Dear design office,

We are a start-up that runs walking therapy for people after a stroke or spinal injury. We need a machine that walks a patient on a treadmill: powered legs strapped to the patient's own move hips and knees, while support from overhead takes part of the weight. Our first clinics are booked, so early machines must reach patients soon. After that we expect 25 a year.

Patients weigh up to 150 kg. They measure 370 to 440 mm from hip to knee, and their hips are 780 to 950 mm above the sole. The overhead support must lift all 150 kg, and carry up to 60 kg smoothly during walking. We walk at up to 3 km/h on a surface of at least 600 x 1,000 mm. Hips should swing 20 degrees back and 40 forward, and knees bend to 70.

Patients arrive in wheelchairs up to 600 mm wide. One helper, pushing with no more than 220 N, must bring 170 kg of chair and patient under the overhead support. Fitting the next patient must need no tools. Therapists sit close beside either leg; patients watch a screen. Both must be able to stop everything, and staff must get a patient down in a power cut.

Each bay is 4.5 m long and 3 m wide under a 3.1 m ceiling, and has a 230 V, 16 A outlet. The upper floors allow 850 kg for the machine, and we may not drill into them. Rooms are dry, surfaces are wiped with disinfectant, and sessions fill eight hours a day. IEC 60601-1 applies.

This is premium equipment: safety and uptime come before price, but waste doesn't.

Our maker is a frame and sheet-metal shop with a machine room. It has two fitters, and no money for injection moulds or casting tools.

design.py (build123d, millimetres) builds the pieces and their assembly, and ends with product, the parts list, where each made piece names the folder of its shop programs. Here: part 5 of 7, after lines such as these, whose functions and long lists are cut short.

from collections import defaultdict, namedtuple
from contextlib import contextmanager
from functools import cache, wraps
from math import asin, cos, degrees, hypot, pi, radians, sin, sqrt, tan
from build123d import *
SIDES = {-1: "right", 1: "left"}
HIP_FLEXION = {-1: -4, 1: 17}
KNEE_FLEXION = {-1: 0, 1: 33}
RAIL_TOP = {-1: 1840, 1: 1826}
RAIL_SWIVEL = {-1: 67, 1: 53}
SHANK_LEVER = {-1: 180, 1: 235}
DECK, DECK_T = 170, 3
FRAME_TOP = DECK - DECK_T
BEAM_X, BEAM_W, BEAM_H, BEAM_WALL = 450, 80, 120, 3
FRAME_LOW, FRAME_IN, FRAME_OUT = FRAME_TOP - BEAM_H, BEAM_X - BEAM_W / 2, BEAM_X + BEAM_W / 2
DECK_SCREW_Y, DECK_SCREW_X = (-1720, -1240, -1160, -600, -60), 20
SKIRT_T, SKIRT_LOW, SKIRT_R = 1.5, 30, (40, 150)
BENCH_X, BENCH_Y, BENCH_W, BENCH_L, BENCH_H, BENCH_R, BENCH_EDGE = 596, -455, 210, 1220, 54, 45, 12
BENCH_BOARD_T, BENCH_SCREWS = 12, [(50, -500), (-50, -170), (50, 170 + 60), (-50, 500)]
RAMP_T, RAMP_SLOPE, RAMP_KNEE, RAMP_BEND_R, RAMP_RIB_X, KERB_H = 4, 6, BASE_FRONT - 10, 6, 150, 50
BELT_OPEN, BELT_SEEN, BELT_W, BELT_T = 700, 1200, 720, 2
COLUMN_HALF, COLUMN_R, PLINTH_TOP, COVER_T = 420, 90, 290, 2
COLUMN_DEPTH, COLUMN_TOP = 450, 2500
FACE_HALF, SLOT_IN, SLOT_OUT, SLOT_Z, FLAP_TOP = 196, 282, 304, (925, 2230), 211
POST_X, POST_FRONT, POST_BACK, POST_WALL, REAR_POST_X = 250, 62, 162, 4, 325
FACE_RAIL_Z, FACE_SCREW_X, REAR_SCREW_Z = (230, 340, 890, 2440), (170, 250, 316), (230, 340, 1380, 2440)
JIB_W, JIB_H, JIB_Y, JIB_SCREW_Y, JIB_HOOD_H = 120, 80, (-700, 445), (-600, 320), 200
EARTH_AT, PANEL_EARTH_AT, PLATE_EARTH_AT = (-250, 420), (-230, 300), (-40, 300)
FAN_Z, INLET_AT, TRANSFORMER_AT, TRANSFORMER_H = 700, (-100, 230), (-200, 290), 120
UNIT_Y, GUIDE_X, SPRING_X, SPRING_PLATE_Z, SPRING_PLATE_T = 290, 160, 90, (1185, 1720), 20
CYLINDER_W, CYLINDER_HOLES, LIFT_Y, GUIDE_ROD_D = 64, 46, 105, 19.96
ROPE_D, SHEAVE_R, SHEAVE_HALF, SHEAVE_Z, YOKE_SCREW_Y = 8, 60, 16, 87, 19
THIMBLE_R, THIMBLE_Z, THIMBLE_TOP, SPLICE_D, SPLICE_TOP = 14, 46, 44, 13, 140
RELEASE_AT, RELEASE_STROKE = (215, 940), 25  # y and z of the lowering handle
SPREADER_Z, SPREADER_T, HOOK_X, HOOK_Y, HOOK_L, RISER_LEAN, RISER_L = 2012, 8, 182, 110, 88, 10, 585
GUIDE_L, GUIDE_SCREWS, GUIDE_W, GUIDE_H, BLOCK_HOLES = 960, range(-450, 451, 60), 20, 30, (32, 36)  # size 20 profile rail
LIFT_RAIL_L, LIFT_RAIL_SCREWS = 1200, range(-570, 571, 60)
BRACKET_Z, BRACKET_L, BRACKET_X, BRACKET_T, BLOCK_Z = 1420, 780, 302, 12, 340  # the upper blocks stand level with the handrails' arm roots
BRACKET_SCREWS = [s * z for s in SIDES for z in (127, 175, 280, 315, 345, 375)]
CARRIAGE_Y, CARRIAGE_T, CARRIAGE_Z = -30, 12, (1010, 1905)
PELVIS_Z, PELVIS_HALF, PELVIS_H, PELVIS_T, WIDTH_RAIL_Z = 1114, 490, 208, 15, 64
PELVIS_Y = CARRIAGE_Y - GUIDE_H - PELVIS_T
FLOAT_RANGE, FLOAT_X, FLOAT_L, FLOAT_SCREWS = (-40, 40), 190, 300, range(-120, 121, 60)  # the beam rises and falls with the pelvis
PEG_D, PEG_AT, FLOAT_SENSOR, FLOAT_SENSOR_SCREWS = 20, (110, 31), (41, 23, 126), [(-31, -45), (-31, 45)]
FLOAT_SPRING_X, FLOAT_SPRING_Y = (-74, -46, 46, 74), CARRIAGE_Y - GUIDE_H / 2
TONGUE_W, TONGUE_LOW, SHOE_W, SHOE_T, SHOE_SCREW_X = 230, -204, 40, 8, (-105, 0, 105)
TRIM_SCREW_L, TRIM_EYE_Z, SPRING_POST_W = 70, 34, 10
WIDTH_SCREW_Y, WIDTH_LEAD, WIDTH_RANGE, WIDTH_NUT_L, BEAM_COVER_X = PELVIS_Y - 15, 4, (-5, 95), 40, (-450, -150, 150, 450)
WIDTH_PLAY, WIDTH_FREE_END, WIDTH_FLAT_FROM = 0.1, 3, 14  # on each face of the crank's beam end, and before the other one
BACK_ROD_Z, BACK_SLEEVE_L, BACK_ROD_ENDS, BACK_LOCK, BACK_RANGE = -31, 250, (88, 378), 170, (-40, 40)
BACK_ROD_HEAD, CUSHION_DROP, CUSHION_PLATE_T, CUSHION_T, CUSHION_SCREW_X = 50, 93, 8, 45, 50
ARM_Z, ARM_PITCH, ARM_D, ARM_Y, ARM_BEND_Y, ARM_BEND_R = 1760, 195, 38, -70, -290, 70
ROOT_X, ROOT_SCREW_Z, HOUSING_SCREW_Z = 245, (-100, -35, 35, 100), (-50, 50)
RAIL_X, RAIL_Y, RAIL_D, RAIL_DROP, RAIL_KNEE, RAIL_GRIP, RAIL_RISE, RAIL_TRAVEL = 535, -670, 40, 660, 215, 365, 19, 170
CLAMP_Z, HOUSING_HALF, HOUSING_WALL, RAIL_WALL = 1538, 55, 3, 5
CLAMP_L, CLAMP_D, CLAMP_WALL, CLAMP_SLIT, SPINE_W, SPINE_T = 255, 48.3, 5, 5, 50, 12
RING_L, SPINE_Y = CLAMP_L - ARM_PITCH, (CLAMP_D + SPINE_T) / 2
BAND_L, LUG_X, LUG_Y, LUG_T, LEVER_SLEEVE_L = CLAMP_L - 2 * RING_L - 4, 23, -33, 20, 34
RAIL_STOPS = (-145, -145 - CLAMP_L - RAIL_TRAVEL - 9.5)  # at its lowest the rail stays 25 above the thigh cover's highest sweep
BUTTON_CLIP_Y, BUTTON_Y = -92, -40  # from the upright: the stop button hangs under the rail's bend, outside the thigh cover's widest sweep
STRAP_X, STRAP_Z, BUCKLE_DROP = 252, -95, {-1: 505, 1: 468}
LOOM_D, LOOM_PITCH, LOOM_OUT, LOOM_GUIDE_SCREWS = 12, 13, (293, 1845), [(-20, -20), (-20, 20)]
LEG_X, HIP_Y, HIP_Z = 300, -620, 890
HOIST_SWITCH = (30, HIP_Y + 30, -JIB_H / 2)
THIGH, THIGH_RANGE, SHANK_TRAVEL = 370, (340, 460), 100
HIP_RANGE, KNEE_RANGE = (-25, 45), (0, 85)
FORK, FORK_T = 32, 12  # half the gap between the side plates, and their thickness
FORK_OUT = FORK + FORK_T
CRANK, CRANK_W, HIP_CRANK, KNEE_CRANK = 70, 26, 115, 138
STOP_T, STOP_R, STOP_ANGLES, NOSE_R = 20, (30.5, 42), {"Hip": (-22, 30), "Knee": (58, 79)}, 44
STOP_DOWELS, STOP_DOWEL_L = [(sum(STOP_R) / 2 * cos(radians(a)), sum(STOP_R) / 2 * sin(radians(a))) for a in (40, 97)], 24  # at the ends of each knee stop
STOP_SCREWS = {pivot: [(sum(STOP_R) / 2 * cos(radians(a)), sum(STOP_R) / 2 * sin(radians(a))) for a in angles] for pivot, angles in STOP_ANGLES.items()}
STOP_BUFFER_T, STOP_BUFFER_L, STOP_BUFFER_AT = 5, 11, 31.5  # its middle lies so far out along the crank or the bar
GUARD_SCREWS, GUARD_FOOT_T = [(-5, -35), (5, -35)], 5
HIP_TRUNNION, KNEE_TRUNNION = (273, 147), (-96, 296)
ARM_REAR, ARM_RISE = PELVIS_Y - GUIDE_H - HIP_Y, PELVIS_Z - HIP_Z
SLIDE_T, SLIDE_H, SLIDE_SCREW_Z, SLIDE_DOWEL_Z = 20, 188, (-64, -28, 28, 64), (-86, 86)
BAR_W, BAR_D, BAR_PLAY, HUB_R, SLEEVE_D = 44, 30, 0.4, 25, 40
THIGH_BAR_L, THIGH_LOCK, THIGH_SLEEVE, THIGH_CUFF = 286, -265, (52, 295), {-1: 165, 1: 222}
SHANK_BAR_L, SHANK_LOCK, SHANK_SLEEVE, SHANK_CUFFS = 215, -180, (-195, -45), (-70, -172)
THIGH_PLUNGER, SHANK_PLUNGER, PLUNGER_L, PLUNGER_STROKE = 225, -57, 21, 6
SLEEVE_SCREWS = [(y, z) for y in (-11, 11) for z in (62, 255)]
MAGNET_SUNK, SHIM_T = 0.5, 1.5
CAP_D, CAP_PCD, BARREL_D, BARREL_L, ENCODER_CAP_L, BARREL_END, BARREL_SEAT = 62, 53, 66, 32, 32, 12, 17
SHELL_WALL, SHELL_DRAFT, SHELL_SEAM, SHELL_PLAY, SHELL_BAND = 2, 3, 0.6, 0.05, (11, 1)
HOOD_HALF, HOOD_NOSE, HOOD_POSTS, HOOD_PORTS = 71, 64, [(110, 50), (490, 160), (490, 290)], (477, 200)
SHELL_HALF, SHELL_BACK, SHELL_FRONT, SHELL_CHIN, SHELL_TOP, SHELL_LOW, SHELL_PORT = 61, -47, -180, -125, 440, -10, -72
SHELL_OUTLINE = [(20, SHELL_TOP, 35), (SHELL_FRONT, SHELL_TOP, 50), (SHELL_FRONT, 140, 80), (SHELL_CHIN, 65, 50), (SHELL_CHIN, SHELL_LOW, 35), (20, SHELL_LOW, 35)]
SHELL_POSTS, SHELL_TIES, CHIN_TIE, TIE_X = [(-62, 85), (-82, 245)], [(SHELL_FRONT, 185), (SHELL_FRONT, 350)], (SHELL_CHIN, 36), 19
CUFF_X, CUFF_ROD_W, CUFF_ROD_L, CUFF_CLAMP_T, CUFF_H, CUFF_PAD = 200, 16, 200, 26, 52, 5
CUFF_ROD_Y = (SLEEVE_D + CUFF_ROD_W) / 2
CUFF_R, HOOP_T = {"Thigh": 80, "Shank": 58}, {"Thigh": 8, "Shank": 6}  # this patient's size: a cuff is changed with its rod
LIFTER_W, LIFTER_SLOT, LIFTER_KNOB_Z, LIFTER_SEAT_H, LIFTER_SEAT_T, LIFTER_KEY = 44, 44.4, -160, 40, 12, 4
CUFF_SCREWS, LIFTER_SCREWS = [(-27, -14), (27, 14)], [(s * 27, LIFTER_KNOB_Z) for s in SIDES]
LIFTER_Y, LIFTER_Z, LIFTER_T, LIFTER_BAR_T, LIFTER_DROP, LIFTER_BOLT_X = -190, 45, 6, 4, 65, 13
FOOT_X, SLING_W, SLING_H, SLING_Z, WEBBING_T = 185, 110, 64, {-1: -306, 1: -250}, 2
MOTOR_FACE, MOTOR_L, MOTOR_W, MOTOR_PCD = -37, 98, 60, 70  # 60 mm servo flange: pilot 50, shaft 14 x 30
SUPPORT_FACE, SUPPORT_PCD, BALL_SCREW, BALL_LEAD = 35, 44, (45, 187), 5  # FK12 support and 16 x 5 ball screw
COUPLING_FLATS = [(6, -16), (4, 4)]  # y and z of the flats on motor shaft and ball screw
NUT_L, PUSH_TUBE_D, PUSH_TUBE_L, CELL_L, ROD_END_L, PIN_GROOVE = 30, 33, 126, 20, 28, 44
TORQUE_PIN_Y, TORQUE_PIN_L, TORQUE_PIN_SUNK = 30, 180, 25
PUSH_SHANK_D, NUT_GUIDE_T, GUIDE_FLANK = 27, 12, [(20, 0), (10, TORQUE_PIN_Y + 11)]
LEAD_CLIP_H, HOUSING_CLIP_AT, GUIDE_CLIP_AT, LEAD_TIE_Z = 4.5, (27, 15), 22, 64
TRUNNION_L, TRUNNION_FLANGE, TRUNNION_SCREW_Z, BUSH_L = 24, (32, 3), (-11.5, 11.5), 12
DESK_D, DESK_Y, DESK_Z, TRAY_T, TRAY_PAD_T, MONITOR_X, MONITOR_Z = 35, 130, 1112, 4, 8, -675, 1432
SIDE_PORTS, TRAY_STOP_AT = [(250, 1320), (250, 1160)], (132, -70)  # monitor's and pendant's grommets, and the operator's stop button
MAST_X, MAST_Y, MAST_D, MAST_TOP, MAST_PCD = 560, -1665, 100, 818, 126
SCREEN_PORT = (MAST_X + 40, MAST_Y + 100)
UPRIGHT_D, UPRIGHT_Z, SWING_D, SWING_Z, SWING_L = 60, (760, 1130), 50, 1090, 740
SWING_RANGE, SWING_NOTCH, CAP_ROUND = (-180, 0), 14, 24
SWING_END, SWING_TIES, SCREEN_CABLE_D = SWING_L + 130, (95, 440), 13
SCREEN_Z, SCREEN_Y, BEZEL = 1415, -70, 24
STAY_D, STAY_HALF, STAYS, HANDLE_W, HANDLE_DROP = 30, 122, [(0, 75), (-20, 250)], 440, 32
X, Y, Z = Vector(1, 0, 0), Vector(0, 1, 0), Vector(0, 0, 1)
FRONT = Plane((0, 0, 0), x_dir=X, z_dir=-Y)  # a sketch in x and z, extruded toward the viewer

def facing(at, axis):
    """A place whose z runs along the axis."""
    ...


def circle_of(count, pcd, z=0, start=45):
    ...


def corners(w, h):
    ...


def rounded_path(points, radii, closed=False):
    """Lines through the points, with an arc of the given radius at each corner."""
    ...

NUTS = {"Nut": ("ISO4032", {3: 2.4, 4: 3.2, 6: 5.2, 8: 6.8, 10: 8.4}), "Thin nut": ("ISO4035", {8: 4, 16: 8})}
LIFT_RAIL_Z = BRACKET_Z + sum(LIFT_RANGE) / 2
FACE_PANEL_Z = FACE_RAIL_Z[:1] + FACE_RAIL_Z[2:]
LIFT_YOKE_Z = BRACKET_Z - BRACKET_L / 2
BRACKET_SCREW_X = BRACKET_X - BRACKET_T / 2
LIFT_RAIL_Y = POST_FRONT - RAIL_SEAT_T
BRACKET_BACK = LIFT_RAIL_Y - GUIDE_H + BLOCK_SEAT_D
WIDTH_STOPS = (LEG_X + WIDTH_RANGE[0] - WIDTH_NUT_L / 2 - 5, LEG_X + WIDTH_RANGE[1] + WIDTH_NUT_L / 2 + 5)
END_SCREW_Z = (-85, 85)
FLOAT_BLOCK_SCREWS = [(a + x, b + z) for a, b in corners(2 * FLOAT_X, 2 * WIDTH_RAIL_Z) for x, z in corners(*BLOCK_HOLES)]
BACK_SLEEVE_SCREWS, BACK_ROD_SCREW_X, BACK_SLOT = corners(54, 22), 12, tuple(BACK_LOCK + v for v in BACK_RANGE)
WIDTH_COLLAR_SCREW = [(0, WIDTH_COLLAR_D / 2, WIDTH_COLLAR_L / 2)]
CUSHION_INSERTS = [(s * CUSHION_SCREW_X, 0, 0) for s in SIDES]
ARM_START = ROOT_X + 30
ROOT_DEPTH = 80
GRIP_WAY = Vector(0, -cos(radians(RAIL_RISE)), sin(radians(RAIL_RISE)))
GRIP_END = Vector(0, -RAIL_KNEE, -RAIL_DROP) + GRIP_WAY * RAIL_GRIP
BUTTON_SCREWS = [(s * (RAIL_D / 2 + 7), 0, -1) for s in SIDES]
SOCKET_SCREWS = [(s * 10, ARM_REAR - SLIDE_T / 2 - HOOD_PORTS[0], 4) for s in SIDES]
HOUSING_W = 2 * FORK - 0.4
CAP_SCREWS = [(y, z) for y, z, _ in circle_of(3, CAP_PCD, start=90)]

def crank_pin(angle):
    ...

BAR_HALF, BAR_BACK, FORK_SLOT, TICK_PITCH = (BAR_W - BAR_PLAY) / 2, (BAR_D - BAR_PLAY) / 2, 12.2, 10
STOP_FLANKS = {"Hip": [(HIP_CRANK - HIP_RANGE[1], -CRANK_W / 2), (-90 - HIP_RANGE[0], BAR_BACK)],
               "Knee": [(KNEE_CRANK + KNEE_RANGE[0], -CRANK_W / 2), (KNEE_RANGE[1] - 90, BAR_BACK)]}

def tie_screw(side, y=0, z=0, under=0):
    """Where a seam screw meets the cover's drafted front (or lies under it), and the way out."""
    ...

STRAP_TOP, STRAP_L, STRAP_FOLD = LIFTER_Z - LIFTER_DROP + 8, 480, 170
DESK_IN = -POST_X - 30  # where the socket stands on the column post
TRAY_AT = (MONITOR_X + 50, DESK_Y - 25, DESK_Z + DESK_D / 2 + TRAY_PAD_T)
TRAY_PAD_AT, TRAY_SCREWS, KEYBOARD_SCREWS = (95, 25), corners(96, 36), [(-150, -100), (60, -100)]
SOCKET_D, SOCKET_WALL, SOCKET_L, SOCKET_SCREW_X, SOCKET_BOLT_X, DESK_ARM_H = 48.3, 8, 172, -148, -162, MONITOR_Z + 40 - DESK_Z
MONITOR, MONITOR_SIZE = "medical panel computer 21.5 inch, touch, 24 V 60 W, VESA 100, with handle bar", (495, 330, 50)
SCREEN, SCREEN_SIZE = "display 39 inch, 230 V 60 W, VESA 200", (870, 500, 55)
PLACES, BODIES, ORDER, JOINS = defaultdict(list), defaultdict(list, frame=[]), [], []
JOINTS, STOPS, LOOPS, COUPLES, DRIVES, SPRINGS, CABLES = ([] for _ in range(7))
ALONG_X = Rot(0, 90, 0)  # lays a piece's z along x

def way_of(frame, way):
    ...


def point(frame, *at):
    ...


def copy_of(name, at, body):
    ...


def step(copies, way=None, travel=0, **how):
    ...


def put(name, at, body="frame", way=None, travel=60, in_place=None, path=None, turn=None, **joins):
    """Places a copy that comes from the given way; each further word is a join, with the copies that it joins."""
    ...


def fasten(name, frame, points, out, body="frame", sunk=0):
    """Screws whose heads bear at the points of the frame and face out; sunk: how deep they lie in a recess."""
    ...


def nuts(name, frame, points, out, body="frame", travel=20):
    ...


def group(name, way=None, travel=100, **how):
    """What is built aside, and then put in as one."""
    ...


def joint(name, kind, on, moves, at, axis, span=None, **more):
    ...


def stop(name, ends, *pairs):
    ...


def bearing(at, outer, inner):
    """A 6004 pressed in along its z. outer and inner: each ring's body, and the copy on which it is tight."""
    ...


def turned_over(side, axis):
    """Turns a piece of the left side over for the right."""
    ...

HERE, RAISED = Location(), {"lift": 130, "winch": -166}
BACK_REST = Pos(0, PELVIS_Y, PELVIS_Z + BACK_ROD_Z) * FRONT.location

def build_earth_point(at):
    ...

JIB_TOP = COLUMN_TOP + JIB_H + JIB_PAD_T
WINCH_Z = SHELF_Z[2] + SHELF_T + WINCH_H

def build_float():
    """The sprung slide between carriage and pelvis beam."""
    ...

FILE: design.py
def build_carriage():
    body = "carriage"
    for s in SIDES:
        rail = facing((s * POST_X, LIFT_RAIL_Y, LIFT_RAIL_Z), -Y)
        put("Lift rail", rail, way=-Y, travel=80)
        fasten("Cap screw M5x16", rail, [(0, y, 9) for y in LIFT_RAIL_SCREWS], Z)
        for z in (BRACKET_Z - BLOCK_Z, BRACKET_Z + BLOCK_Z):
            put("Lift block", facing((s * POST_X, LIFT_RAIL_Y, z), -Y), body, Z, LIFT_RAIL_Z + LIFT_RAIL_L / 2 + 50 - z)
    with group("lift frame", -Y, 150):
        yoke = put("Lift yoke", Pos(0, BRACKET_BACK + 50, LIFT_YOKE_Z + 30), body)
        for s in SIDES:
            put("Lift bracket", Pos(s * BRACKET_X, BRACKET_BACK, BRACKET_Z) * turned_over(s, Y) * Rot(0, 0, 180), body, -Y, weld=[yoke])
    fasten("Cap screw M5x16", HERE, [(s * POST_X + x, BRACKET_BACK - BRACKET_T, BRACKET_Z + end * BLOCK_Z + z) for s, end in corners(2, 2) for x, z in corners(*BLOCK_HOLES)], -Y, body)
    fasten("Cap screw M10x20", HERE, [(0, LIFT_Y, LIFT_YOKE_Z + 4)], Z, body, 60)
    put("Face panel", HERE, way=-Y, travel=750)
    for s in SIDES:
        put("Slot cover", Pos(s * POST_X, COVER_T / 2, 0) * turned_over(s, Z), way=-Y)
        put("Slot flap", Pos(s * POST_X, COVER_T, DECK + 1), way=-Y, glue=["Foot plate-1"])
        put("Plinth cover", Pos(0, 0, REAR_SCREW_Z[0]) * turned_over(s, Y), way=X * s, travel=130)
        put(f"{SIDES[s].title()} column cover", HERE, way=X * s, travel=130)
    fasten("Button screw M4x8", HERE, [(s * x, 0, z) for s in SIDES for x in FACE_SCREW_X for z in (FACE_RAIL_Z if x > SLOT_OUT else FACE_PANEL_Z)], -Y)
    fasten("Button screw M4x8", HERE, [(s * (REAR_POST_X + 10), COLUMN_DEPTH, z) for s in SIDES for z in REAR_SCREW_Z], Y)
    with group("carriage", -Y):
        put("Carriage plate", Pos(0, CARRIAGE_Y, 0), body)
        for s, side in SIDES.items():
            with group(f"{side} rail arm", -Y):
                root = put("Arm root", Pos(s * ROOT_X, ARM_Y, ARM_Z), body)
                arms = [put(f"{side.title()} side arm", Pos(s * ARM_START, ARM_Y, ARM_Z + end * ARM_PITCH / 2), body, X * s, weld=[root]) for end in SIDES]
                clamp = Pos(s * RAIL_X, RAIL_Y, CLAMP_Z)
                spine = put("Clamp spine", clamp * Pos(0, SPINE_Y, 0), body, -Y, weld=arms)
                band = put("Rail clamp", clamp, body, -Y, weld=[spine])
                for end, lug in zip(SIDES, ("Tapped lug", "Plain lug")):
                    put("Rail guide", clamp * Pos(0, 0, end * ARM_PITCH / 2), body, -Y, weld=[spine])
                    put(lug, clamp * turned_over(s * end, Y), body, -Y, weld=[band])
            fasten("Cap screw M8x20", HERE, [(s * ROOT_X, CARRIAGE_Y + CARRIAGE_T, ARM_Z + z) for z in ROOT_SCREW_Z], Y, body)
            guide = Pos(s * LOOM_OUT[0], CARRIAGE_Y + CARRIAGE_T, LOOM_OUT[1]) * turned_over(s, Y)
            put("Loom guide", guide, body, Y)
            fasten("Cap screw M4x16", guide, [(x, 6, z) for x, z in LOOM_GUIDE_SCREWS], Y, body)
        build_float()
    fasten("Button screw M6x25", HERE, [(s * BRACKET_SCREW_X, CARRIAGE_Y, BRACKET_Z + z) for s in SIDES for z in BRACKET_SCREWS], -Y, body)
    for s in SIDES:
        housing = Pos(s * ROOT_X, CARRIAGE_Y, ARM_Z) * turned_over(s, Y)
        put("Arm housing", housing, body, -Y, 100)
        fasten("Cap screw M4x12", housing, [(0, -ROOT_DEPTH - 4, z) for z in HOUSING_SCREW_Z], -Y, body, 18)


def build_pelvis_beam():
    beam, body = Pos(0, PELVIS_Y, PELVIS_Z), "pelvis beam"
    screw = Pos(0, WIDTH_SCREW_Y, PELVIS_Z)
    with group(body, -Y):
        put("Pelvis beam", beam, body)
        pegs = [put("Float peg", beam * facing((s * PEG_AT[0], PELVIS_T, PEG_AT[1]), Y), body, Y) for s in SIDES]
        fasten("Cap screw M8x30", beam, [(s * PEG_AT[0], 0, PEG_AT[1]) for s in SIDES], -Y, body)
        put("Back sleeve", BACK_REST, body, -Y)
        fasten("Cap screw M6x30", BACK_REST, [(x, y, -PELVIS_T) for x, y in BACK_SLEEVE_SCREWS], -Z, body)
    fasten("Cap screw M5x20", beam, [(x, 0, z) for x, z in FLOAT_BLOCK_SCREWS], -Y, body)
    tongue, trims = Pos(0, 0, PELVIS_Z + TONGUE_LOW), [(x, FLOAT_SPRING_Y, 0) for x in FLOAT_SPRING_X]
    with group("spring shoe", -Z, 60):
        step([copy_of("Trim screw", tongue * Pos(x, y, TRIM_EYE_Z), body) for x, y, _ in trims])
        nuts("Nut M6", tongue * Pos(0, 0, NUTS["Nut"][1][6]), trims, -Z, body, TRIM_SCREW_L)
        put("Spring shoe", tongue * Pos(0, PELVIS_Y + SHOE_W / 2, -SHOE_T / 2), body, -Z)
        nuts("Nut M6", tongue * Pos(0, 0, -SHOE_T), trims, -Z, body, TRIM_SCREW_L)
    fasten("Cap screw M6x20", tongue, [(x, PELVIS_Y + PELVIS_T / 2, -SHOE_T) for x in SHOE_SCREW_X], -Z, body)
    stop("pelvis float", FLOAT_RANGE, [pegs[0], "Carriage plate-1"])
    put("Beam cover", beam * Pos(0, 0, PELVIS_H / 2), body, Z)
    fasten("Button screw M4x10", beam, [(x, PELVIS_T / 2, PELVIS_H / 2 + COVER_T) for x in BEAM_COVER_X], Z, body)
    stops = {s: fasten("Cap screw M6x12", beam, [(s * x, 0, 0) for x in WIDTH_STOPS], -Y, body) for s in SIDES}
    for end in SIDES:
        rail = beam * facing((0, 0, end * WIDTH_RAIL_Z), -Y) * Rot(0, 0, 90)
        put("Guide rail", rail, body, -Y)
        fasten("Cap screw M5x20", rail, [(0, y, 9) for y in GUIDE_SCREWS], Z, body)
        for s, side in SIDES.items():
            put("Guide block", Pos(s * LEG_X, 0, 0) * rail, f"{side} hip arm", X * s, GUIDE_L / 2 + 60 - LEG_X)
    spindle, *runners = step([copy_of("Width screw", screw * ALONG_X, "width screw"), *[copy_of("Width nut", screw * Pos(s * LEG_X, 0, 0), f"{side} hip arm") for s, side in SIDES.items()]], -Y, 60)
    per_degree = WIDTH_LEAD / 360
    joint("width crank", "hinge", body, "width screw", screw.position, X, [v / per_degree for v in WIDTH_RANGE])
    for (s, side), nut in zip(SIDES.items(), runners):
        with group(f"{side} beam end", X * s, 70):
            plate = put("Beam end", beam * Pos(s * (PELVIS_HALF + 6), 0, 0), body)
            put("Plain bush", screw * facing(X * s * PELVIS_HALF, X * s), body, X * s, press=[plate])
        fasten("Cap screw M6x25", beam, [(s * (PELVIS_HALF + 12), PELVIS_T / 2, z) for z in END_SCREW_Z], X * s, body)
        joint(f"{side} width", "slide", body, f"{side} hip arm", (s * LEG_X, WIDTH_SCREW_Y, PELVIS_Z), X * s, WIDTH_RANGE)
        stop(f"{side} width", WIDTH_RANGE, *[[nut, head] for head in stops[s]])
        COUPLES.append({"follows": f"{side} width", "drive": "width crank", "ratio": per_degree, "between": [nut, spindle], "unit": True})
    collar = screw * ALONG_X * Pos(0, 0, PELVIS_HALF + 12 + WIDTH_PLAY)
    put("Width collar", collar, "width screw", X)  # set on a feeler gauge with the shoulder drawn home; both thrust faces are greased
    fasten("Set screw M5x6", collar, WIDTH_COLLAR_SCREW, Y, "width screw")
    crank = screw * ALONG_X * Pos(0, 0, PELVIS_HALF + 25)
    put("Width crank", crank, "width screw", X)
    fasten("Set screw M6x10", crank, [(0, 14, 9)], Y, "width screw")


def build_hip_strap(s):
    top = Pos(s * STRAP_X, PELVIS_Y, PELVIS_Z + STRAP_Z)
    with group(f"{SIDES[s]} hip strap", -Y, 80):
        buckle = put("Strap buckle", top * Pos(0, -WEBBING_T / 2, -BUCKLE_DROP[s]), "pelvis beam")
        put("Hip strap", top, "pelvis beam", in_place="threaded", tie=[buckle])  # woven through the buckle's bars
    fasten("Button screw M5x10", top, [(0, -WEBBING_T, 0)], -Y, "pelvis beam")


def build_back_rest():
    body, tip = "back rest", BACK_REST * Pos(0, 0, BACK_ROD_ENDS[1])
    cushion = tip * Pos(0, -CUSHION_DROP, CUSHION_PLATE_T)
    with group(body, -Y, 180):
        put("Back rod", BACK_REST, body)
        put("Cushion plate", tip, body, -Y)
        fasten("Button screw M6x25", tip, [(s * BACK_ROD_SCREW_X, 0, CUSHION_PLATE_T) for s in SIDES], Z, body)
        step([copy_of("Back cushion", cushion, body), copy_of("Pelvis belt", Pos(0, HIP_Y, cushion.position.Z), body)], -Y, 60)
        fasten("Cap screw M6x20", cushion * Pos(0, 0, -CUSHION_PLATE_T), CUSHION_INSERTS, -Z, body)
    lever = put("Link lever", BACK_REST * facing((FORK, 0, BACK_LOCK), X), body, X)
    joint(body, "slide", "pelvis beam", body, tip.position, -Y, BACK_RANGE, after={"winch": -250}, holds_by=[lever, "Back sleeve-1"])
    stop(body, BACK_RANGE, [lever, "Back sleeve-1"])


def rail_frame(s):
    return Pos(s * RAIL_X, RAIL_Y, RAIL_TOP[s]) * Rot(0, 0, -s * RAIL_SWIVEL[s])


def build_handrail(s):
    name, clamp, top = f"{SIDES[s]} handrail", Pos(s * RAIL_X, RAIL_Y, CLAMP_Z), rail_frame(s)
    band, guides = f"Rail clamp-{1 + (s > 0)}", [f"Rail guide-{k + 2 * (s > 0)}" for k in (2, 1)]
    rail = put("Handrail", top, name, -Z, 460, turn={"at": list(top.position), "axis": list(Z), "angle": s * RAIL_SWIVEL[s]})
    heads = fasten("Button screw M5x10", top, [(0, RAIL_D / 2, z) for z in RAIL_STOPS], Y, name)
    for half, out in (("Outer", s), ("Inner", -s)):
        put(f"{half} clamp housing", clamp * turned_over(out, Y), "carriage", X * out)
        fasten("Cap screw M4x12", clamp, [(out * (SPINE_W / 2 + 4), SPINE_Y, z) for z in HOUSING_SCREW_Z], X * out, "carriage", 30)
    seat = clamp * facing((s * LUG_X, LUG_Y, 0), X * s)
    put("Lever sleeve", seat, "carriage", X * s)
    put("Rail lever", seat * Pos(0, 0, LEVER_SLEEVE_L) * Rot(0, 0, 180 if s < 0 else 225), "carriage", X * s, 90)
    for end in (top, top * facing(GRIP_END, GRIP_WAY)):
        put("Rail plug", end, name, way_of(end, Z), 25, press=[rail])
    down = CLAMP_Z + CLAMP_L / 2 + 4.75 - RAIL_TOP[s] - RAIL_STOPS[0]
    joint(name, "turn-slide", "carriage", name, clamp.position, Z, {"slide": [down, down + RAIL_TRAVEL], "turn": sorted((0, s * (RAIL_SWIVEL[s] + 45)))}, holds_by=[band, rail])
    stop(f"{name}.slide", (down, down + RAIL_TRAVEL), *map(list, zip(heads, guides)))


def leg_frames(s):
    """The hip arm, the thigh at the hip, the thigh at the knee, and the shank."""
    hip = Pos(s * LEG_X, HIP_Y, HIP_Z)
    thigh = hip * Rot(-HIP_FLEXION[s], 0, 0)
    knee = thigh * Pos(0, 0, -THIGH)
    return hip, thigh, knee, knee * Rot(KNEE_FLEXION[s], 0, 0)


def drive_frame(fork, trunnion, link, crank):
    """The screw drive's place, and its length from trunnion to crank pin."""
    start, end = point(fork, 0, *trunnion), point(link, crank_pin(crank))
    return Plane(start, x_dir=-X, z_dir=end - start).location, (end - start).length


def lead_holds(name, s, length):
    """In a screw drive's frame: the clips on housing and nut guide, and the tie on the push tube. The load cell's lead runs along their z."""
    knee, tube = "knee" in name, length - ROD_END_L - CELL_L - PUSH_TUBE_L
    side, hang = (s, -Y) if knee else (-s, Y)  # the loop stands before the knee's screw, and hangs under the hip's
    root, nose = (Vector(side * x, y, tube + NUT_GUIDE_T / 2) for x, y in GUIDE_FLANK)
    flank, (x, y) = (nose - root).normalized(), HOUSING_CLIP_AT
    seats = [(Vector(side * x, 0, SUPPORT_FACE) - hang * y, Z, hang), (root + flank * GUIDE_CLIP_AT, flank.cross(Z) * side, flank * -hang.Y)]
    clips = [Plane(seat + out * LEAD_CLIP_H, x_dir=out.cross(along), z_dir=along).location for seat, out, along in seats]
    return *clips, Pos(0, 0, tube + LEAD_TIE_Z) * Rot(0, 0, -45 * s if knee else 180)


def build_screw_drive(name, s, at, length, way):
    housing, spindle, ram = f"{name} drive", f"{name} screw", f"{name} rod"
    ahead, tube = way_of(at, Z), at * Pos(0, 0, length - ROD_END_L - CELL_L - PUSH_TUBE_L)
    with group(housing, way, 150):
        with group(spindle):
            screw, nut = step([copy_of("Ball screw", at, spindle), copy_of("Ball nut", tube, ram)])
            _, rings = step([copy_of("Screw support", at * Pos(0, 0, SUPPORT_FACE), housing), copy_of("Support rings", at * Pos(0, 0, SUPPORT_FACE), spindle)], -ahead, 60)
            JOINS.append([rings, screw, "press"])  # clamped against the shoulder by the support's own lock nut
            put("Coupling", at, spindle, -ahead)
            fasten("Set screw M4x8", at * Pos(0, 8, 0), [(0, *COUPLING_FLATS[1])], Y, spindle, 5)
        with group(f"{name} housing", -ahead, 80):
            case = put("Drive housing", at, housing)
            for out in SIDES:
                put("Plain bush", Pos(at.position) * facing(X * out * (HOUSING_W / 2 - BUSH_L), X * out), housing, X * out, 30, press=[case])
        fasten("Cap screw M4x16", at, circle_of(4, SUPPORT_PCD, SUPPORT_FACE + 6), Z, housing)
        motor = step([copy_of("Joint motor", at * Pos(0, 0, MOTOR_FACE), housing), copy_of("Joint rotor", at * Pos(0, 0, MOTOR_FACE), spindle)], -ahead, 40)
        fasten("Set screw M4x8", at * Pos(0, 8, 0), [(0, *COUPLING_FLATS[0])], Y, spindle, 20)
        fasten("Cap screw M5x16", at, circle_of(4, MOTOR_PCD, MOTOR_FACE - 7), -Z, housing)
        with group(ram, ahead, 130):
            pusher = put("Push tube", tube, ram)
            guide = put("Nut guide", tube, ram, ahead, 140, press=[pusher])
            put("Plain bush", tube * Pos(0, TORQUE_PIN_Y, 0), ram, ahead, 20, press=[guide])
        put("Torque pin", at * Pos(0, TORQUE_PIN_Y, SUPPORT_FACE - TORQUE_PIN_SUNK), housing, ahead, 200, glue=[case])  # with retaining compound
        put("Rod load cell", tube * Pos(0, 0, PUSH_TUBE_L), ram, ahead)
        put("Rod end", at * Pos(0, 0, length), ram, ahead)
        *clips, tie = (at * hold for hold in lead_holds(name, s, length))
        for clip, body, seat in zip(clips, (housing, ram), (case, guide)):
            put("Lead clip", clip, body, way_of(clip, Y), 20, glue=[seat])
        put("Lead tie", tie * ALONG_X, ram, in_place="tied", tie=[pusher])
    COUPLES.append({"follows": spindle, "drive": ram, "ratio": -360 / BALL_LEAD, "between": [screw, nut], "unit": True})
    return motor


def build_crank_pin(s, body, link, crank, bar):
    at = link * Plane(crank_pin(crank) + X * s * BAR_HALF, x_dir=-crank_pin(crank), z_dir=X * -s).location
    pin = put("Crank pin", at, body, X * s, press=[bar])
    put("Pin clip", at * Pos(0, 0, PIN_GROOVE), body, way_of(at, -X), 15, snap=[pin])


STOP_BUFFERS = {}  # of each side plate: the crank's buffer and the bar's


def build_cheek(name, pivot, at, out, body, way):
    """One side plate of a fork, with its end stop and buffers."""
    with group(f"{body} {SIDES[out]} cheek", way, 60):
        plate = put(name, at * Pos(out * (FORK + FORK_T / 2), 0, 0), body)
        seat = at * Pos(out * (FORK - STOP_T / 2), 0, 0)
        sector = put(f"{pivot} stop", seat, body, X * -out)
        STOP_BUFFERS[plate] = [put("Stop buffer", seat * Rot(angle, 0, 0) * Pos(0, STOP_BUFFER_AT, offset + s * STOP_BUFFER_T / 2), body, X * -out, glue=[sector])
                               for s, (angle, offset) in zip(SIDES, STOP_FLANKS[pivot])]
        fasten("Button screw M5x25", at, [(out * FORK_OUT, y, z) for y, z in STOP_SCREWS[pivot]], X * out, body)
        for y, z in STOP_DOWELS * (pivot == "Knee"):
            put("Stop dowel", at * facing((out * FORK_OUT, y, z), X * -out), body, X * out, 30, press=[sector])
    return plate


def build_pivot(name, s, fork, link, plates, drive, crank, span):
    """Trunnions, shaft, guard and bearings of a hip or knee. fork and link: the body and its place."""
    at, pin = drive, point(link[1], crank_pin(crank))
    for out in SIDES:
        seat = Pos(at.position - fork[1].position) * fork[1] * facing(X * out * FORK_OUT, X * out)
        put("Trunnion pin", seat, fork[0], X * out, 30)
        fasten("Cap screw M4x12", seat, [(x, 0, TRUNNION_FLANGE[1]) for x in TRUNNION_SCREW_Z], Z, fork[0])
    shaft = put("Pivot shaft", link[1] * facing((0, 0, 0), X * s), link[0], X * s, 100)
    fasten("Cap screw M6x25", link[1], [(0, HUB_R - 7, 0)], Y, link[0], 150)
    if "knee" in name:
        put("Crank guard", link[1], link[0], way_of(link[1], -Y), 80)
        fasten("Cap screw M4x12", link[1], [(x, -BAR_BACK - GUARD_FOOT_T, z) for x, z in GUARD_SCREWS], -Y, link[0], 65)
        put("Knee guard", link[1], link[0], way_of(link[1], Y), 30)
    fasten("Cap screw M4x12", link[1], [(x, BAR_BACK + GUARD_FOOT_T, z) for x, z in GUARD_SCREWS], Y, link[0], 60)
    for out, plate in plates.items():
        outer, _ = bearing(fork[1] * facing(X * out * (FORK - SHIM_T * (out != s)), X * out), (fork[0], None), (link[0], shaft))
        JOINS.append([outer, plate, "glue"])  # it finds its own place in the sliding seat before the retaining compound sets
    put("Bearing shim", fork[1] * facing(X * -s * (FORK_OUT - SHIM_T), X * -s), fork[0], X * -s, 20)
    put("Encoder magnet", link[1] * facing(X * s * (FORK_OUT - MAGNET_SUNK), X * s), link[0], X * s, glue=[shaft])
    for cap, out in (("Joint encoder", s), ("Bearing cap", -s)):
        put(cap, fork[1] * Pos(out * FORK_OUT, 0, 0) * turned_over(out, Z), fork[0], X * out, 30)
    joint(name, "hinge", fork[0], link[0], fork[1].position, -X if "hip" in name else X, span)
    bar, buffers = ("Thigh bar", STOP_BUFFERS[plates[s]][::-1]) if "hip" in name else ("Shank bar", STOP_BUFFERS[plates[s]])
    stop(name, span, *[[f"{bar}-{len(PLACES[bar])}", buffer] for buffer in buffers])
    joint(f"{name} drive", "hinge", fork[0], f"{name} drive", at.position, X)
    joint(f"{name} screw", "hinge", f"{name} drive", f"{name} screw", at.position, way_of(at, Z))
    joint(f"{name} rod", "slide", f"{name} drive", f"{name} rod", at.position, way_of(at, Z))
    LOOPS.append({"between": [f"{name} rod", link[0]], "at": list(pin), "axis": list(X)})


def build_plunger(name, at, body, lock_nut=False):
    """Screwed into the thigh plate up to its collar, or into the bare sleeve with a lock nut. Gives the pose in which the link can slide."""
    out = way_of(at, Z)
    with group(name, out, 40):
        unit = step([copy_of("Plunger body", at, body), copy_of("Plunger knob", at, name)])
        if lock_nut:
            nuts("Thin nut M8", at, [(0, 0, NUTS["Thin nut"][1][8] - FORK_T)], -Z, body, 25)
    joint(name, "slide", body, name, at.position, out, (0, PLUNGER_STROKE), holds_by="hand")
    stop(name, (0, PLUNGER_STROKE), unit)
    return {**RAISED, name: PLUNGER_STROKE}


def build_cuff(kind, s, at, body):
    """at: the link's axis at the cuff's height."""
    clamp, centre, back = at * Pos(0, SLEEVE_D / 2, 0), at * turned_over(s, Y) * Pos(-CUFF_X, 0, 0), way_of(at, Y)
    stem = centre * Pos(sqrt((CUFF_R[kind] + HOOP_T[kind]) ** 2 - CUFF_ROD_Y ** 2), CUFF_ROD_Y, 0)
    with group(f"{body} cuff {len(PLACES['Cuff clamp']) % 3 + 1}", back, 60):
        hoop = put(f"{kind} cuff hoop", centre, body)
        put(f"{kind} cuff rod", stem, body, X * s, weld=[hoop])  # a 5 mm fillet all round
        pad = put(f"{kind} cuff band", centre * Pos(-1, 0, 0), body, way_of(at, Z), glue=[hoop])  # by self-adhesive hook tape
        put(f"{kind} cuff tab", centre, body, -back, sew=[pad])  # sewn on at one end, hook and loop at the other
        put("Cuff clamp", clamp, body, back)
        put("Cuff lever", clamp * facing((0, CUFF_ROD_W + 16, 0), Y) * turned_over(s, Z), body, back)
    fasten("Cap screw M5x35", clamp, [(x, CUFF_CLAMP_T, z) for x, z in CUFF_SCREWS], Y, body)

def build_leg(s):
    side = SIDES[s]
    hip, thigh, knee, shank = leg_frames(s)
    arm, upper, lower, calf, ankle = (f"{side} {link}" for link in ("hip arm", "thigh", "lower thigh", "shank", "lower shank"))
    hip_drive, knee_drive = drive_frame(hip, HIP_TRUNNION, thigh, HIP_CRANK), drive_frame(knee, KNEE_TRUNNION, shank, KNEE_CRANK)

    # Hip arm
    slide = hip * Pos(0, ARM_REAR, ARM_RISE)
    carrier = put("Slide plate", slide, arm, -Y)
    fasten("Cap screw M5x25", slide, [(x, -SLIDE_T, end * WIDTH_RAIL_Z + z) for end in SIDES for z, x in corners(*BLOCK_HOLES)], -Y, arm)
    fasten("Cap screw M5x30", slide, [(0, -SLIDE_T, end * 15) for end in SIDES], -Y, arm)
    cheeks = {}
    for out in SIDES:
        cheeks[out] = build_cheek("Hip plate", "Hip", hip, out, arm, -Y)
        for z in SLIDE_DOWEL_Z:
            put("Dowel", slide * facing((out * FORK_OUT, -SLIDE_T / 2, z), X * -out), arm, X * out, 30, press=[carrier])
        fasten("Cap screw M6x25", slide, [(out * FORK_OUT, -SLIDE_T / 2, z) for z in SLIDE_SCREW_Z], X * out, arm, 30)
    put("Hip guard", thigh, upper, path=[list(way_of(thigh, Vector(0, 80, 18))), [0, 0, 220]])
    motor = build_screw_drive(f"{side} hip", s, *hip_drive, Z)

    # Shank, knee and thigh, built on the bench
    with group(f"{side} leg", -Y, 120):
        sleeve = put("Thigh sleeve", knee, lower)
        plates = {-s: build_cheek("Thigh plate", "Knee", knee, -s, lower, X * -s)}
        fasten("Cap screw M6x20", knee, [(-s * FORK_OUT, y, z) for y, z in SLEEVE_SCREWS], X * -s, lower)
        knee_motor = build_screw_drive(f"{side} knee", s, *knee_drive, X * s)
        bar = put("Shank bar", shank, calf, way_of(shank, -Z), 130)
        build_crank_pin(s, calf, shank, KNEE_CRANK, bar)
        plates[s] = build_cheek("Thigh plate", "Knee", knee, s, lower, X * s)
        fasten("Cap screw M6x20", knee, [(s * FORK_OUT, y, z) for y, z in SLEEVE_SCREWS], X * s, lower)
        build_pivot(f"{side} knee", s, (lower, knee), (calf, shank), plates, knee_drive[0], KNEE_CRANK, [v - KNEE_FLEXION[s] for v in KNEE_RANGE])
        for out in SIDES:
            fasten("Cap screw M4x12", knee, [(out * (FORK_OUT + 3), y, z) for y, z in CAP_SCREWS], X * out, lower)
        shank_sleeve = put("Shank sleeve", shank, ankle, way_of(shank, -Z), SHANK_BAR_L)
        shank_lever = put("Link lever", shank * facing((s * FORK, 0, SHANK_LOCK), X * s) * Rot(0, 0, SHANK_LEVER[s]), calf, X * s)
        bar = put("Thigh bar", thigh, upper, way_of(thigh, Z), 380)
        lever = put("Link lever", thigh * facing((s * FORK_OUT, 0, THIGH_LOCK), X * s) * turned_over(s, Z), upper, X * s)
    free = build_plunger(f"{side} thigh plunger", knee * facing((s * FORK_OUT, 0, THIGH_PLUNGER), X * s), lower)
    joint(f"{side} thigh length", "slide", upper, lower, knee.position, way_of(thigh, -Z), [v - THIGH for v in THIGH_RANGE], after=free, holds_by=[lever, plates[s]])
    DRIVES.append({"joint": f"{side} knee", "by": knee_motor, "rated": 60, "peak": 110, "speed": 300})  # 1.43 kN on the shortest arm, 43 mm; the drive limits the peak
    stop(f"{side} thigh length", [v - THIGH for v in THIGH_RANGE], [lever, sleeve])

    # Hip pivot
    build_crank_pin(s, upper, thigh, HIP_CRANK, bar)
    build_pivot(f"{side} hip", s, (arm, hip), (upper, thigh), cheeks, hip_drive[0], HIP_CRANK, [v - HIP_FLEXION[s] for v in HIP_RANGE])
    DRIVES.append({"joint": f"{side} hip", "by": motor, "rated": 78, "peak": 150, "speed": 150})  # 1.43 kN on the shortest arm, 55 mm; no brake, so a leg can be moved without power
    for cap, out in (("Encoder cap", s), ("Hip barrel", -s)):
        seat = hip * Plane(X * out * (FORK_OUT + 3), x_dir=Y * out, z_dir=X * out).location
        put(cap, seat, arm, X * out, 30)
        fasten("Cap screw M4x30", seat, circle_of(3, CAP_PCD, BARREL_SEAT, 90), Z, arm, 42)

    # Shank and foot lifter
    free = build_plunger(f"{side} shank plunger", shank * facing((s * FORK_OUT, 0, SHANK_PLUNGER), X * s), ankle, lock_nut=True)
    joint(f"{side} shank length", "slide", calf, ankle, shank.position, way_of(shank, -Z), [0, SHANK_TRAVEL], after=free, holds_by=[shank_lever, shank_sleeve])
    stop(f"{side} shank length", (0, SHANK_TRAVEL), [shank_lever, shank_sleeve])
    build_cuff("Thigh", s, knee * Pos(0, 0, THIGH_CUFF[s]), lower)
    for z in SHANK_CUFFS:
        build_cuff("Shank", s, shank * Pos(0, 0, z), ankle)

    # Covers
    socket = hip * Pos(0, HOOD_PORTS[0], ARM_RISE + SLIDE_H / 2)
    put("Loom socket", socket, arm, Z)
    fasten("Cap screw M4x12", socket, SOCKET_SCREWS, Z, arm)
    put("Loom plug", socket, arm, Z)
    for out, half in SIDES.items():
        step([copy_of("Hood spacer", hip * facing((out * FORK_OUT, y, z), X * out), arm) for y, z in HOOD_POSTS], X * out, 20)
        put(f"Hip hood {half} half", hip, arm, X * out, 115)
        fasten("Button screw M4x8", hip, [(out * (HOOD_HALF + SHELL_PLAY), y, z) for y, z in HOOD_POSTS], X * out, arm)
        step([copy_of("Cover spacer", knee * facing((out * FORK_OUT, y, z), X * out), lower) for y, z in SHELL_POSTS], X * out, 20)
    with group(f"{side} thigh cover", way_of(knee, -Y), 150):
        for out, half in SIDES.items():
            put(f"Thigh cover {half} half", knee, lower, X if out > 0 else None)
            if out < 0:
                step([copy_of("Seam tie", knee * Pos(0, *at), lower) for at in SHELL_TIES], way_of(knee, Y), 150)
                put("Crank hood", knee, lower, way_of(knee, Y), 100)
                put("Conduit gland", knee * Pos(0, SHELL_PORT, SHELL_TOP), lower, X)
            fasten("Tapping screw 2.9x9.5", knee, [tie_screw(out, *at, -SHELL_PLAY)[0] for at in (*SHELL_TIES, CHIN_TIE)], tie_screw(out)[1], lower)
    for out in SIDES:
        fasten("Button screw M4x8", knee, [(out * (SHELL_HALF + SHELL_PLAY), y, z) for y, z in SHELL_POSTS], X * out, lower)

    a, b = (Vector(0, y, z) for y, z, _ in SHELL_OUTLINE[2:4])
    slope = Plane((a + b) / 2, x_dir=X, z_dir=(b - a).cross(X)).location * Rot(0, -s * SHELL_DRAFT, 0) * Pos(-s * 26, 0, 0)
    put("Cover bumper", knee * slope * Rot(180, 0, 0), lower, way_of(knee * slope, Z), glue=[f"Thigh cover {SIDES[-s]} half-{1 + (s > 0)}"])

    ahead, bar_y = way_of(shank, -Y), LIFTER_Y - LIFTER_BAR_T / 2
    seat = shank * Pos(0, -SLEEVE_D / 2, LIFTER_KNOB_Z)
    put("Lifter seat", seat, ankle, ahead)
    fasten("Cap screw M5x25", seat, [(x, -LIFTER_SEAT_T - LIFTER_KEY, 0) for x, _ in LIFTER_SCREWS], -Y, ankle)
    put("Lifter arm", shank, ankle, ahead)
    put("Lifter knob", seat * facing((0, -LIFTER_SEAT_T - LIFTER_T, 0), -Y), ankle, ahead, 25)
    with group(f"{side} foot lifter", -Y, 250):
        bar = put("Lifter bar", shank * Pos(0, bar_y, LIFTER_Z) * turned_over(-s, Z), ankle)
        straps = []
        for x in (-22, 22):
            top = shank * Pos(-s * FOOT_X + x, bar_y, STRAP_TOP)
            cam = put("Strap cam", top * Pos(0, 0, -36), ankle, ahead)
            straps.append(put(f"{side.title()} foot strap", top, ankle, in_place="threaded", tie=[bar, cam]))  # the cam grips it
        # The ankle has no joint: the straps stretch and let the foot pitch 15 degrees each way. Here the sling moves with the shank
        foot = shank * Pos(-s * FOOT_X, bar_y + 35, SLING_Z[s])
        sling = put("Foot sling", foot, ankle, way_of(shank, -Z), sew=straps)
        put("Heel band", foot, ankle, -ahead, sew=[sling])
    fasten("Button screw M5x10", shank, [(x, LIFTER_Y - LIFTER_BAR_T, LIFTER_Z) for x in (-LIFTER_BOLT_X, LIFTER_BOLT_X)], -Y, ankle)


def build_desk():
    for at in SIDE_PORTS:
        put("Grommet", facing((-COLUMN_HALF, *at), -X), way=-X, snap=["Right column cover-1"])
    put("Grommet", facing((COLUMN_HALF, *SIDE_PORTS[1]), X), way=X, snap=["Left column cover-1"])
    arm, plate = Pos(MONITOR_X, DESK_Y, DESK_Z), Pos(MONITOR_X, DESK_Y - DESK_D / 2, MONITOR_Z)
    with group("desk", -X, 160):
        tube = put("Desk arm", arm)
        pad = Pos(TRAY_AT) * Pos(*TRAY_PAD_AT, -TRAY_PAD_T / 2)
        put("Tray pad", pad, way=Z, weld=[tube])
        put("Monitor plate", plate, way=-Y, weld=[tube])
        display = step([copy_of("Monitor", plate * Pos(0, -3, 0), "frame"), copy_of("Monitor glass", plate * Pos(0, -3 - MONITOR_SIZE[2], 0), "frame")], -Y, 60)
        JOINS.append([*display, "glue"])
        put("Desk arm plug", arm * Pos(0, 0, DESK_ARM_H), way=Z, press=[tube])
        fasten("Cap screw M4x12", plate, [(x, 0, z) for x, z in corners(100, 100)], Y)
        tray = put("Keyboard tray", Pos(TRAY_AT), way=Z, travel=30)
        fasten("Button screw M5x12", pad, [(x, y, TRAY_PAD_T / 2 + TRAY_T) for x, y in TRAY_SCREWS], Z)
        put("Keyboard", Pos(TRAY_AT) * Pos(0, 0, TRAY_T), way=-Y, travel=200)
        fasten("Button screw M4x10", Pos(TRAY_AT), [(x, y, 0) for x, y in KEYBOARD_SCREWS], -Z)
        put("Panel stop button", Pos(TRAY_AT) * Pos(*TRAY_STOP_AT, TRAY_T), way=Z, snap=[tray])
    socket = Pos(DESK_IN, DESK_Y, DESK_Z)
    fasten("Cap screw M6x55", socket, [(SOCKET_BOLT_X, 0, SOCKET_D / 2)], Z)
    nuts("Nut M6", socket, [(SOCKET_BOLT_X, 0, -SOCKET_D / 2)], -Z)
    fasten("Set screw M6x8", socket, [(SOCKET_SCREW_X, DESK_D / 2 + 8, 0)], Y)


def build_decks():
    for s in SIDES:
        put("Deck strip", Pos(s * BEAM_X, 0, DECK - DECK_T / 2) * turned_over(s, Y), way=Z)
    put("Front deck", Pos(0, -BELT_SEEN, DECK), way=Z)
    fasten("Button screw M4x8", HERE, [(s * (BEAM_X - DECK_SCREW_X), y, DECK) for s in SIDES for y in DECK_SCREW_Y[1:]], Z)


def build_side_decks():
    for s, side in SIDES.items():
        bench = Pos(s * BENCH_X, BENCH_Y, DECK)
        with group(f"{side} side deck", Z, 150):
            deck = put(f"{side.title()} side deck", Pos(s * BEAM_X, 0, DECK))
            put("Side skirt", Pos(s * FRAME_OUT, 0, (FRAME_TOP + SKIRT_LOW) / 2) * turned_over(s, Y), way=-Z, weld=[deck])
            with group(f"{side} bench", Z):
                board = put("Bench board", bench)
                put("Bench foam", bench, way=Z, glue=[board])
                put("Bench cover", bench, way=Z, glue=[board])  # and stapled under it
            fasten("Tapping screw 4.2x13", bench, [(x, y, -DECK_T) for x, y in BENCH_SCREWS], -Z)
        fasten("Button screw M4x8", HERE, [(s * (BEAM_X + DECK_SCREW_X), y, DECK) for y in DECK_SCREW_Y[::2]], Z)
    put("Deck grommet", Pos(*SCREEN_PORT, DECK), way=Z, snap=[deck])
    with group("ramp", Z):
        ramp = put("Ramp", Pos(0, RAMP_KNEE, DECK))
        for s in SIDES:
            put("Ramp rib", Pos(s * RAMP_RIB_X, RAMP_KNEE, 0), way=-Z, weld=[ramp])
            put("Ramp kerb", Pos(s * (BEAM_X - 1 + RAMP_T / 2), RAMP_KNEE, 0), way=X * s, weld=[ramp])
        put("Ramp tread", Pos(0, RAMP_KNEE, DECK - RAMP_BEND_R) * Rot(RAMP_SLOPE, 0, 0) * Pos(0, 0, RAMP_BEND_R + RAMP_T), way=Z, glue=[ramp])
    fasten("Button screw M4x12", HERE, [(s * (BEAM_X - DECK_SCREW_X), DECK_SCREW_Y[0], DECK + RAMP_T) for s in SIDES], Z)


def build_release():
    at = facing((-COLUMN_HALF, *RELEASE_AT), -X)
    pull = step([copy_of("Release bush", at, "frame"), copy_of("Release handle", at, "release handle")], -X, 80)
    nuts("Thin nut M16", at, [(0, 0, -COVER_T)], -Z, travel=60)
    joint("emergency lowering", "slide", "frame", "release handle", at.position, -X, (0, RELEASE_STROKE), holds_by="hand")
    stop("emergency lowering", (0, RELEASE_STROKE), pull)


def close_column():
    back = Pos(0, COLUMN_DEPTH, 0)
    with group("rear panel", Y):
        put("Rear panel", back)
        earth = back * Pos(PANEL_EARTH_AT[0], 0, PANEL_EARTH_AT[1])
        build_earth_point(earth * FRONT.offset(COVER_T).location)
        nuts("Nut M6", earth, [(0, 0, 0)], Y)
        put("Fan", back * Pos(-200, -COVER_T, FAN_Z), way=-Y)
        put("Mains inlet", back * Pos(INLET_AT[0], -COVER_T, INLET_AT[1]), way=-Y)
        fasten("Button screw M4x8", back, [(-200 + x, 0, FAN_Z + z) for x, z in corners(105, 105)] + [(INLET_AT[0] + s * 45, 0, INLET_AT[1]) for s in SIDES], Y)
    fasten("Button screw M4x8", back, [(s * (REAR_POST_X - 10), 0, z) for s in SIDES for z in REAR_SCREW_Z[1:]], Y)
    put("Fairlead", Pos(0, HIP_Y, COLUMN_TOP), way=-Z, snap=["Jib-1"])
    put("Hoist switch", facing((*HOIST_SWITCH[:2], COLUMN_TOP), -Z), way=-Z)
    with group("jib hood", Z, 300):
        hood = put("Jib hood", Pos(0, 0, COLUMN_TOP + 1))
        for y, end in zip(JIB_Y, SIDES):
            put("Jib hood end", Pos(0, y + end * (1 + COVER_T / 2), COLUMN_TOP + 1), way=Y * end, weld=[hood])
    for s in SIDES:
        fasten("Button screw M4x8", HERE, [(s * (JIB_W / 2 + COVER_T), y, COLUMN_TOP + JIB_H / 2) for y in JIB_SCREW_Y], X * s)


def build_screen():
    mast, body = Pos(MAST_X, MAST_Y, 0), "screen arm"
    with group("mast", Z):
        flange = put("Mast flange", mast * Pos(0, 0, DECK))
        tube = put("Mast", mast * Pos(0, 0, MAST_TOP), way=Z, weld=[flange])
        with group("mast collar", Z, 80):
            put("Mast collar", mast * Pos(0, 0, MAST_TOP), glue=[tube])
            pin, = fasten("Set screw M8x20", mast, [(MAST_D / 2 - 4, 0, UPRIGHT_Z[0] + 8)], X)
    fasten("Cap screw M8x25", mast, circle_of(4, MAST_PCD, DECK + 8), Z)
    arm, screen = mast * Pos(0, 0, SWING_Z), mast * Pos(SWING_L, SCREEN_Y, SCREEN_Z)
    with group(body, Z, 120):
        upright = put("Screen upright", arm, body)
        swing = put("Swing arm", arm, body, X, weld=[upright])
        put("Screen bracket", arm * Pos(SWING_L, 0, 0), body, X, 270, weld=[swing])
        step([copy_of("Bracket stay", arm * Pos(SWING_L, *at), body) for at in STAYS], Y, 80)
        for s in SIDES:
            fasten("Button screw M8x16", arm, [(SWING_L + s * (STAY_HALF + 3), *at) for at in STAYS], X * s, body)
        put("Upright cap", mast * Pos(0, 0, UPRIGHT_Z[1]), body, Z, glue=[upright])
        display = step([copy_of("Patient screen", screen, body), copy_of("Screen glass", screen * Pos(0, -SCREEN_SIZE[2], 0), body)], -Y, 60)
        JOINS.append([*display, "glue"])
        put("Swing arm plug", arm * facing((SWING_END, 0, 0), X), body, X, press=[swing])
        for x in SWING_TIES:
            put("Cable tie", arm * Pos(x, 0, 0), body, in_place="tied", tie=[swing])
        fasten("Cap screw M6x12", screen, [(x, 3, z) for x, z in corners(200, 200)], Y, body)
    brake, = fasten("Set screw M8x20", mast, [(0, UPRIGHT_D / 2 + 20, MAST_TOP - 25)], Y)
    joint(body, "hinge", "frame", body, (MAST_X, MAST_Y, MAST_TOP), Z, SWING_RANGE, lifts_off=True, holds_by=[brake, upright])
    stop(body, SWING_RANGE, [pin, upright])


PENDANT_AT, LIFT_PENDANT_AT = (-513, -700, 948), (515, -70, 865)


def build_controls():
    for s, side in SIDES.items():
        seat, body, rail = rail_frame(s) * Pos(0, BUTTON_CLIP_Y, -RAIL_DROP), f"{side} handrail", f"Handrail-{1 + (s > 0)}"
        put("Stop button", seat, body, -Z, clamp=[rail])
        put("Button clamp", seat, body, Z, clamp=[rail])
        fasten("Button screw M5x16", seat, [(x, y, 7) for x, y, _ in BUTTON_SCREWS], Z, body)
    for name, at, on in (("Hand pendant", PENDANT_AT, "right handrail"), ("Lift pendant", LIFT_PENDANT_AT, "pelvis beam")):
        put(name, Pos(at), name.lower(), X * at[0] / abs(at[0]))
        joint(name.lower(), "ball", on, name.lower(), at, Z, slack=True)  # it hangs on its cord


def cable(d, finish, *runs):
    """Each run is a body, a frame and the points in it; a point may be (point, direction)."""
    marks = [(body, point(frame, p[0] if len(p) == 2 else p), way_of(frame, p[1]) if len(p) == 2 else None) for body, frame, *points in runs for p in points]
    through = []
    for k, (body, at, way) in enumerate(marks):
        if way is None:
            way = sum(((b[1] - a[1]).normalized() for a, b in zip(marks[max(k - 1, 0):k + 1], marks[max(k, 1):k + 2])), Vector())
        through.append([body, list(at), list(way.normalized())])
    CABLES.append({"d": d, "finish": finish, "through": through})


def wire(d, finish, *points, bend=3.5):
    """A fixed cable in straight runs, with a bend of so many diameters at each corner."""
    edges = rounded_path(points, [0, *[bend * d] * (len(points) - 2), 0]).edges()
    cable(d, finish, ("frame", HERE, (edges[0] @ 0, edges[0] % 0), *[(edge @ 1, edge % 1) for edge in edges]))


POWER, SIGNAL, MAINS, CONDUIT = "orange rubber", "grey rubber", "black rubber", "light grey plastic"


def lay_rope():  # the turns on the drum are left out
    pulley, top = SPRING_PLATE_Z[1] + SPRING_PLATE_T + SHEAVE_Z, JIB_TOP + SHEAVE_Z
    thimble = Pos(0, HIP_Y, SPREADER_Z + SPREADER_T + THIMBLE_Z)
    cable(ROPE_D, "white fabric", ("frame", HERE, ((0, UNIT_Y + SHEAVE_R, WINCH_Z), -Z)),
          ("pulley plate", Pos(0, UNIT_Y, pulley), ((0, SHEAVE_R, 0), -Z), ((0, 0, -SHEAVE_R), -Y), ((0, -SHEAVE_R, 0), Z)),
          ("frame", HERE, ((0, UNIT_Y - SHEAVE_R, top), Z), ((0, UNIT_Y - 2 * SHEAVE_R, top + SHEAVE_R), -Y), ((0, HIP_Y + SHEAVE_R, top + SHEAVE_R), -Y), ((0, HIP_Y, top), -Z), ((0, HIP_Y, COLUMN_TOP + JIB_H), -Z)),
          ("spreader", thimble, ((0, 0, THIMBLE_TOP), -Z)))
    # The eye splice. At the top of the hoist, 6 mm after the hoist switch has tripped, it stands in the jib, 34 mm short of the front sheave.
    cable(SPLICE_D, "white fabric", ("spreader", thimble, ((0, 0, SPLICE_TOP), -Z), ((0, 0, THIMBLE_TOP), -Z)))
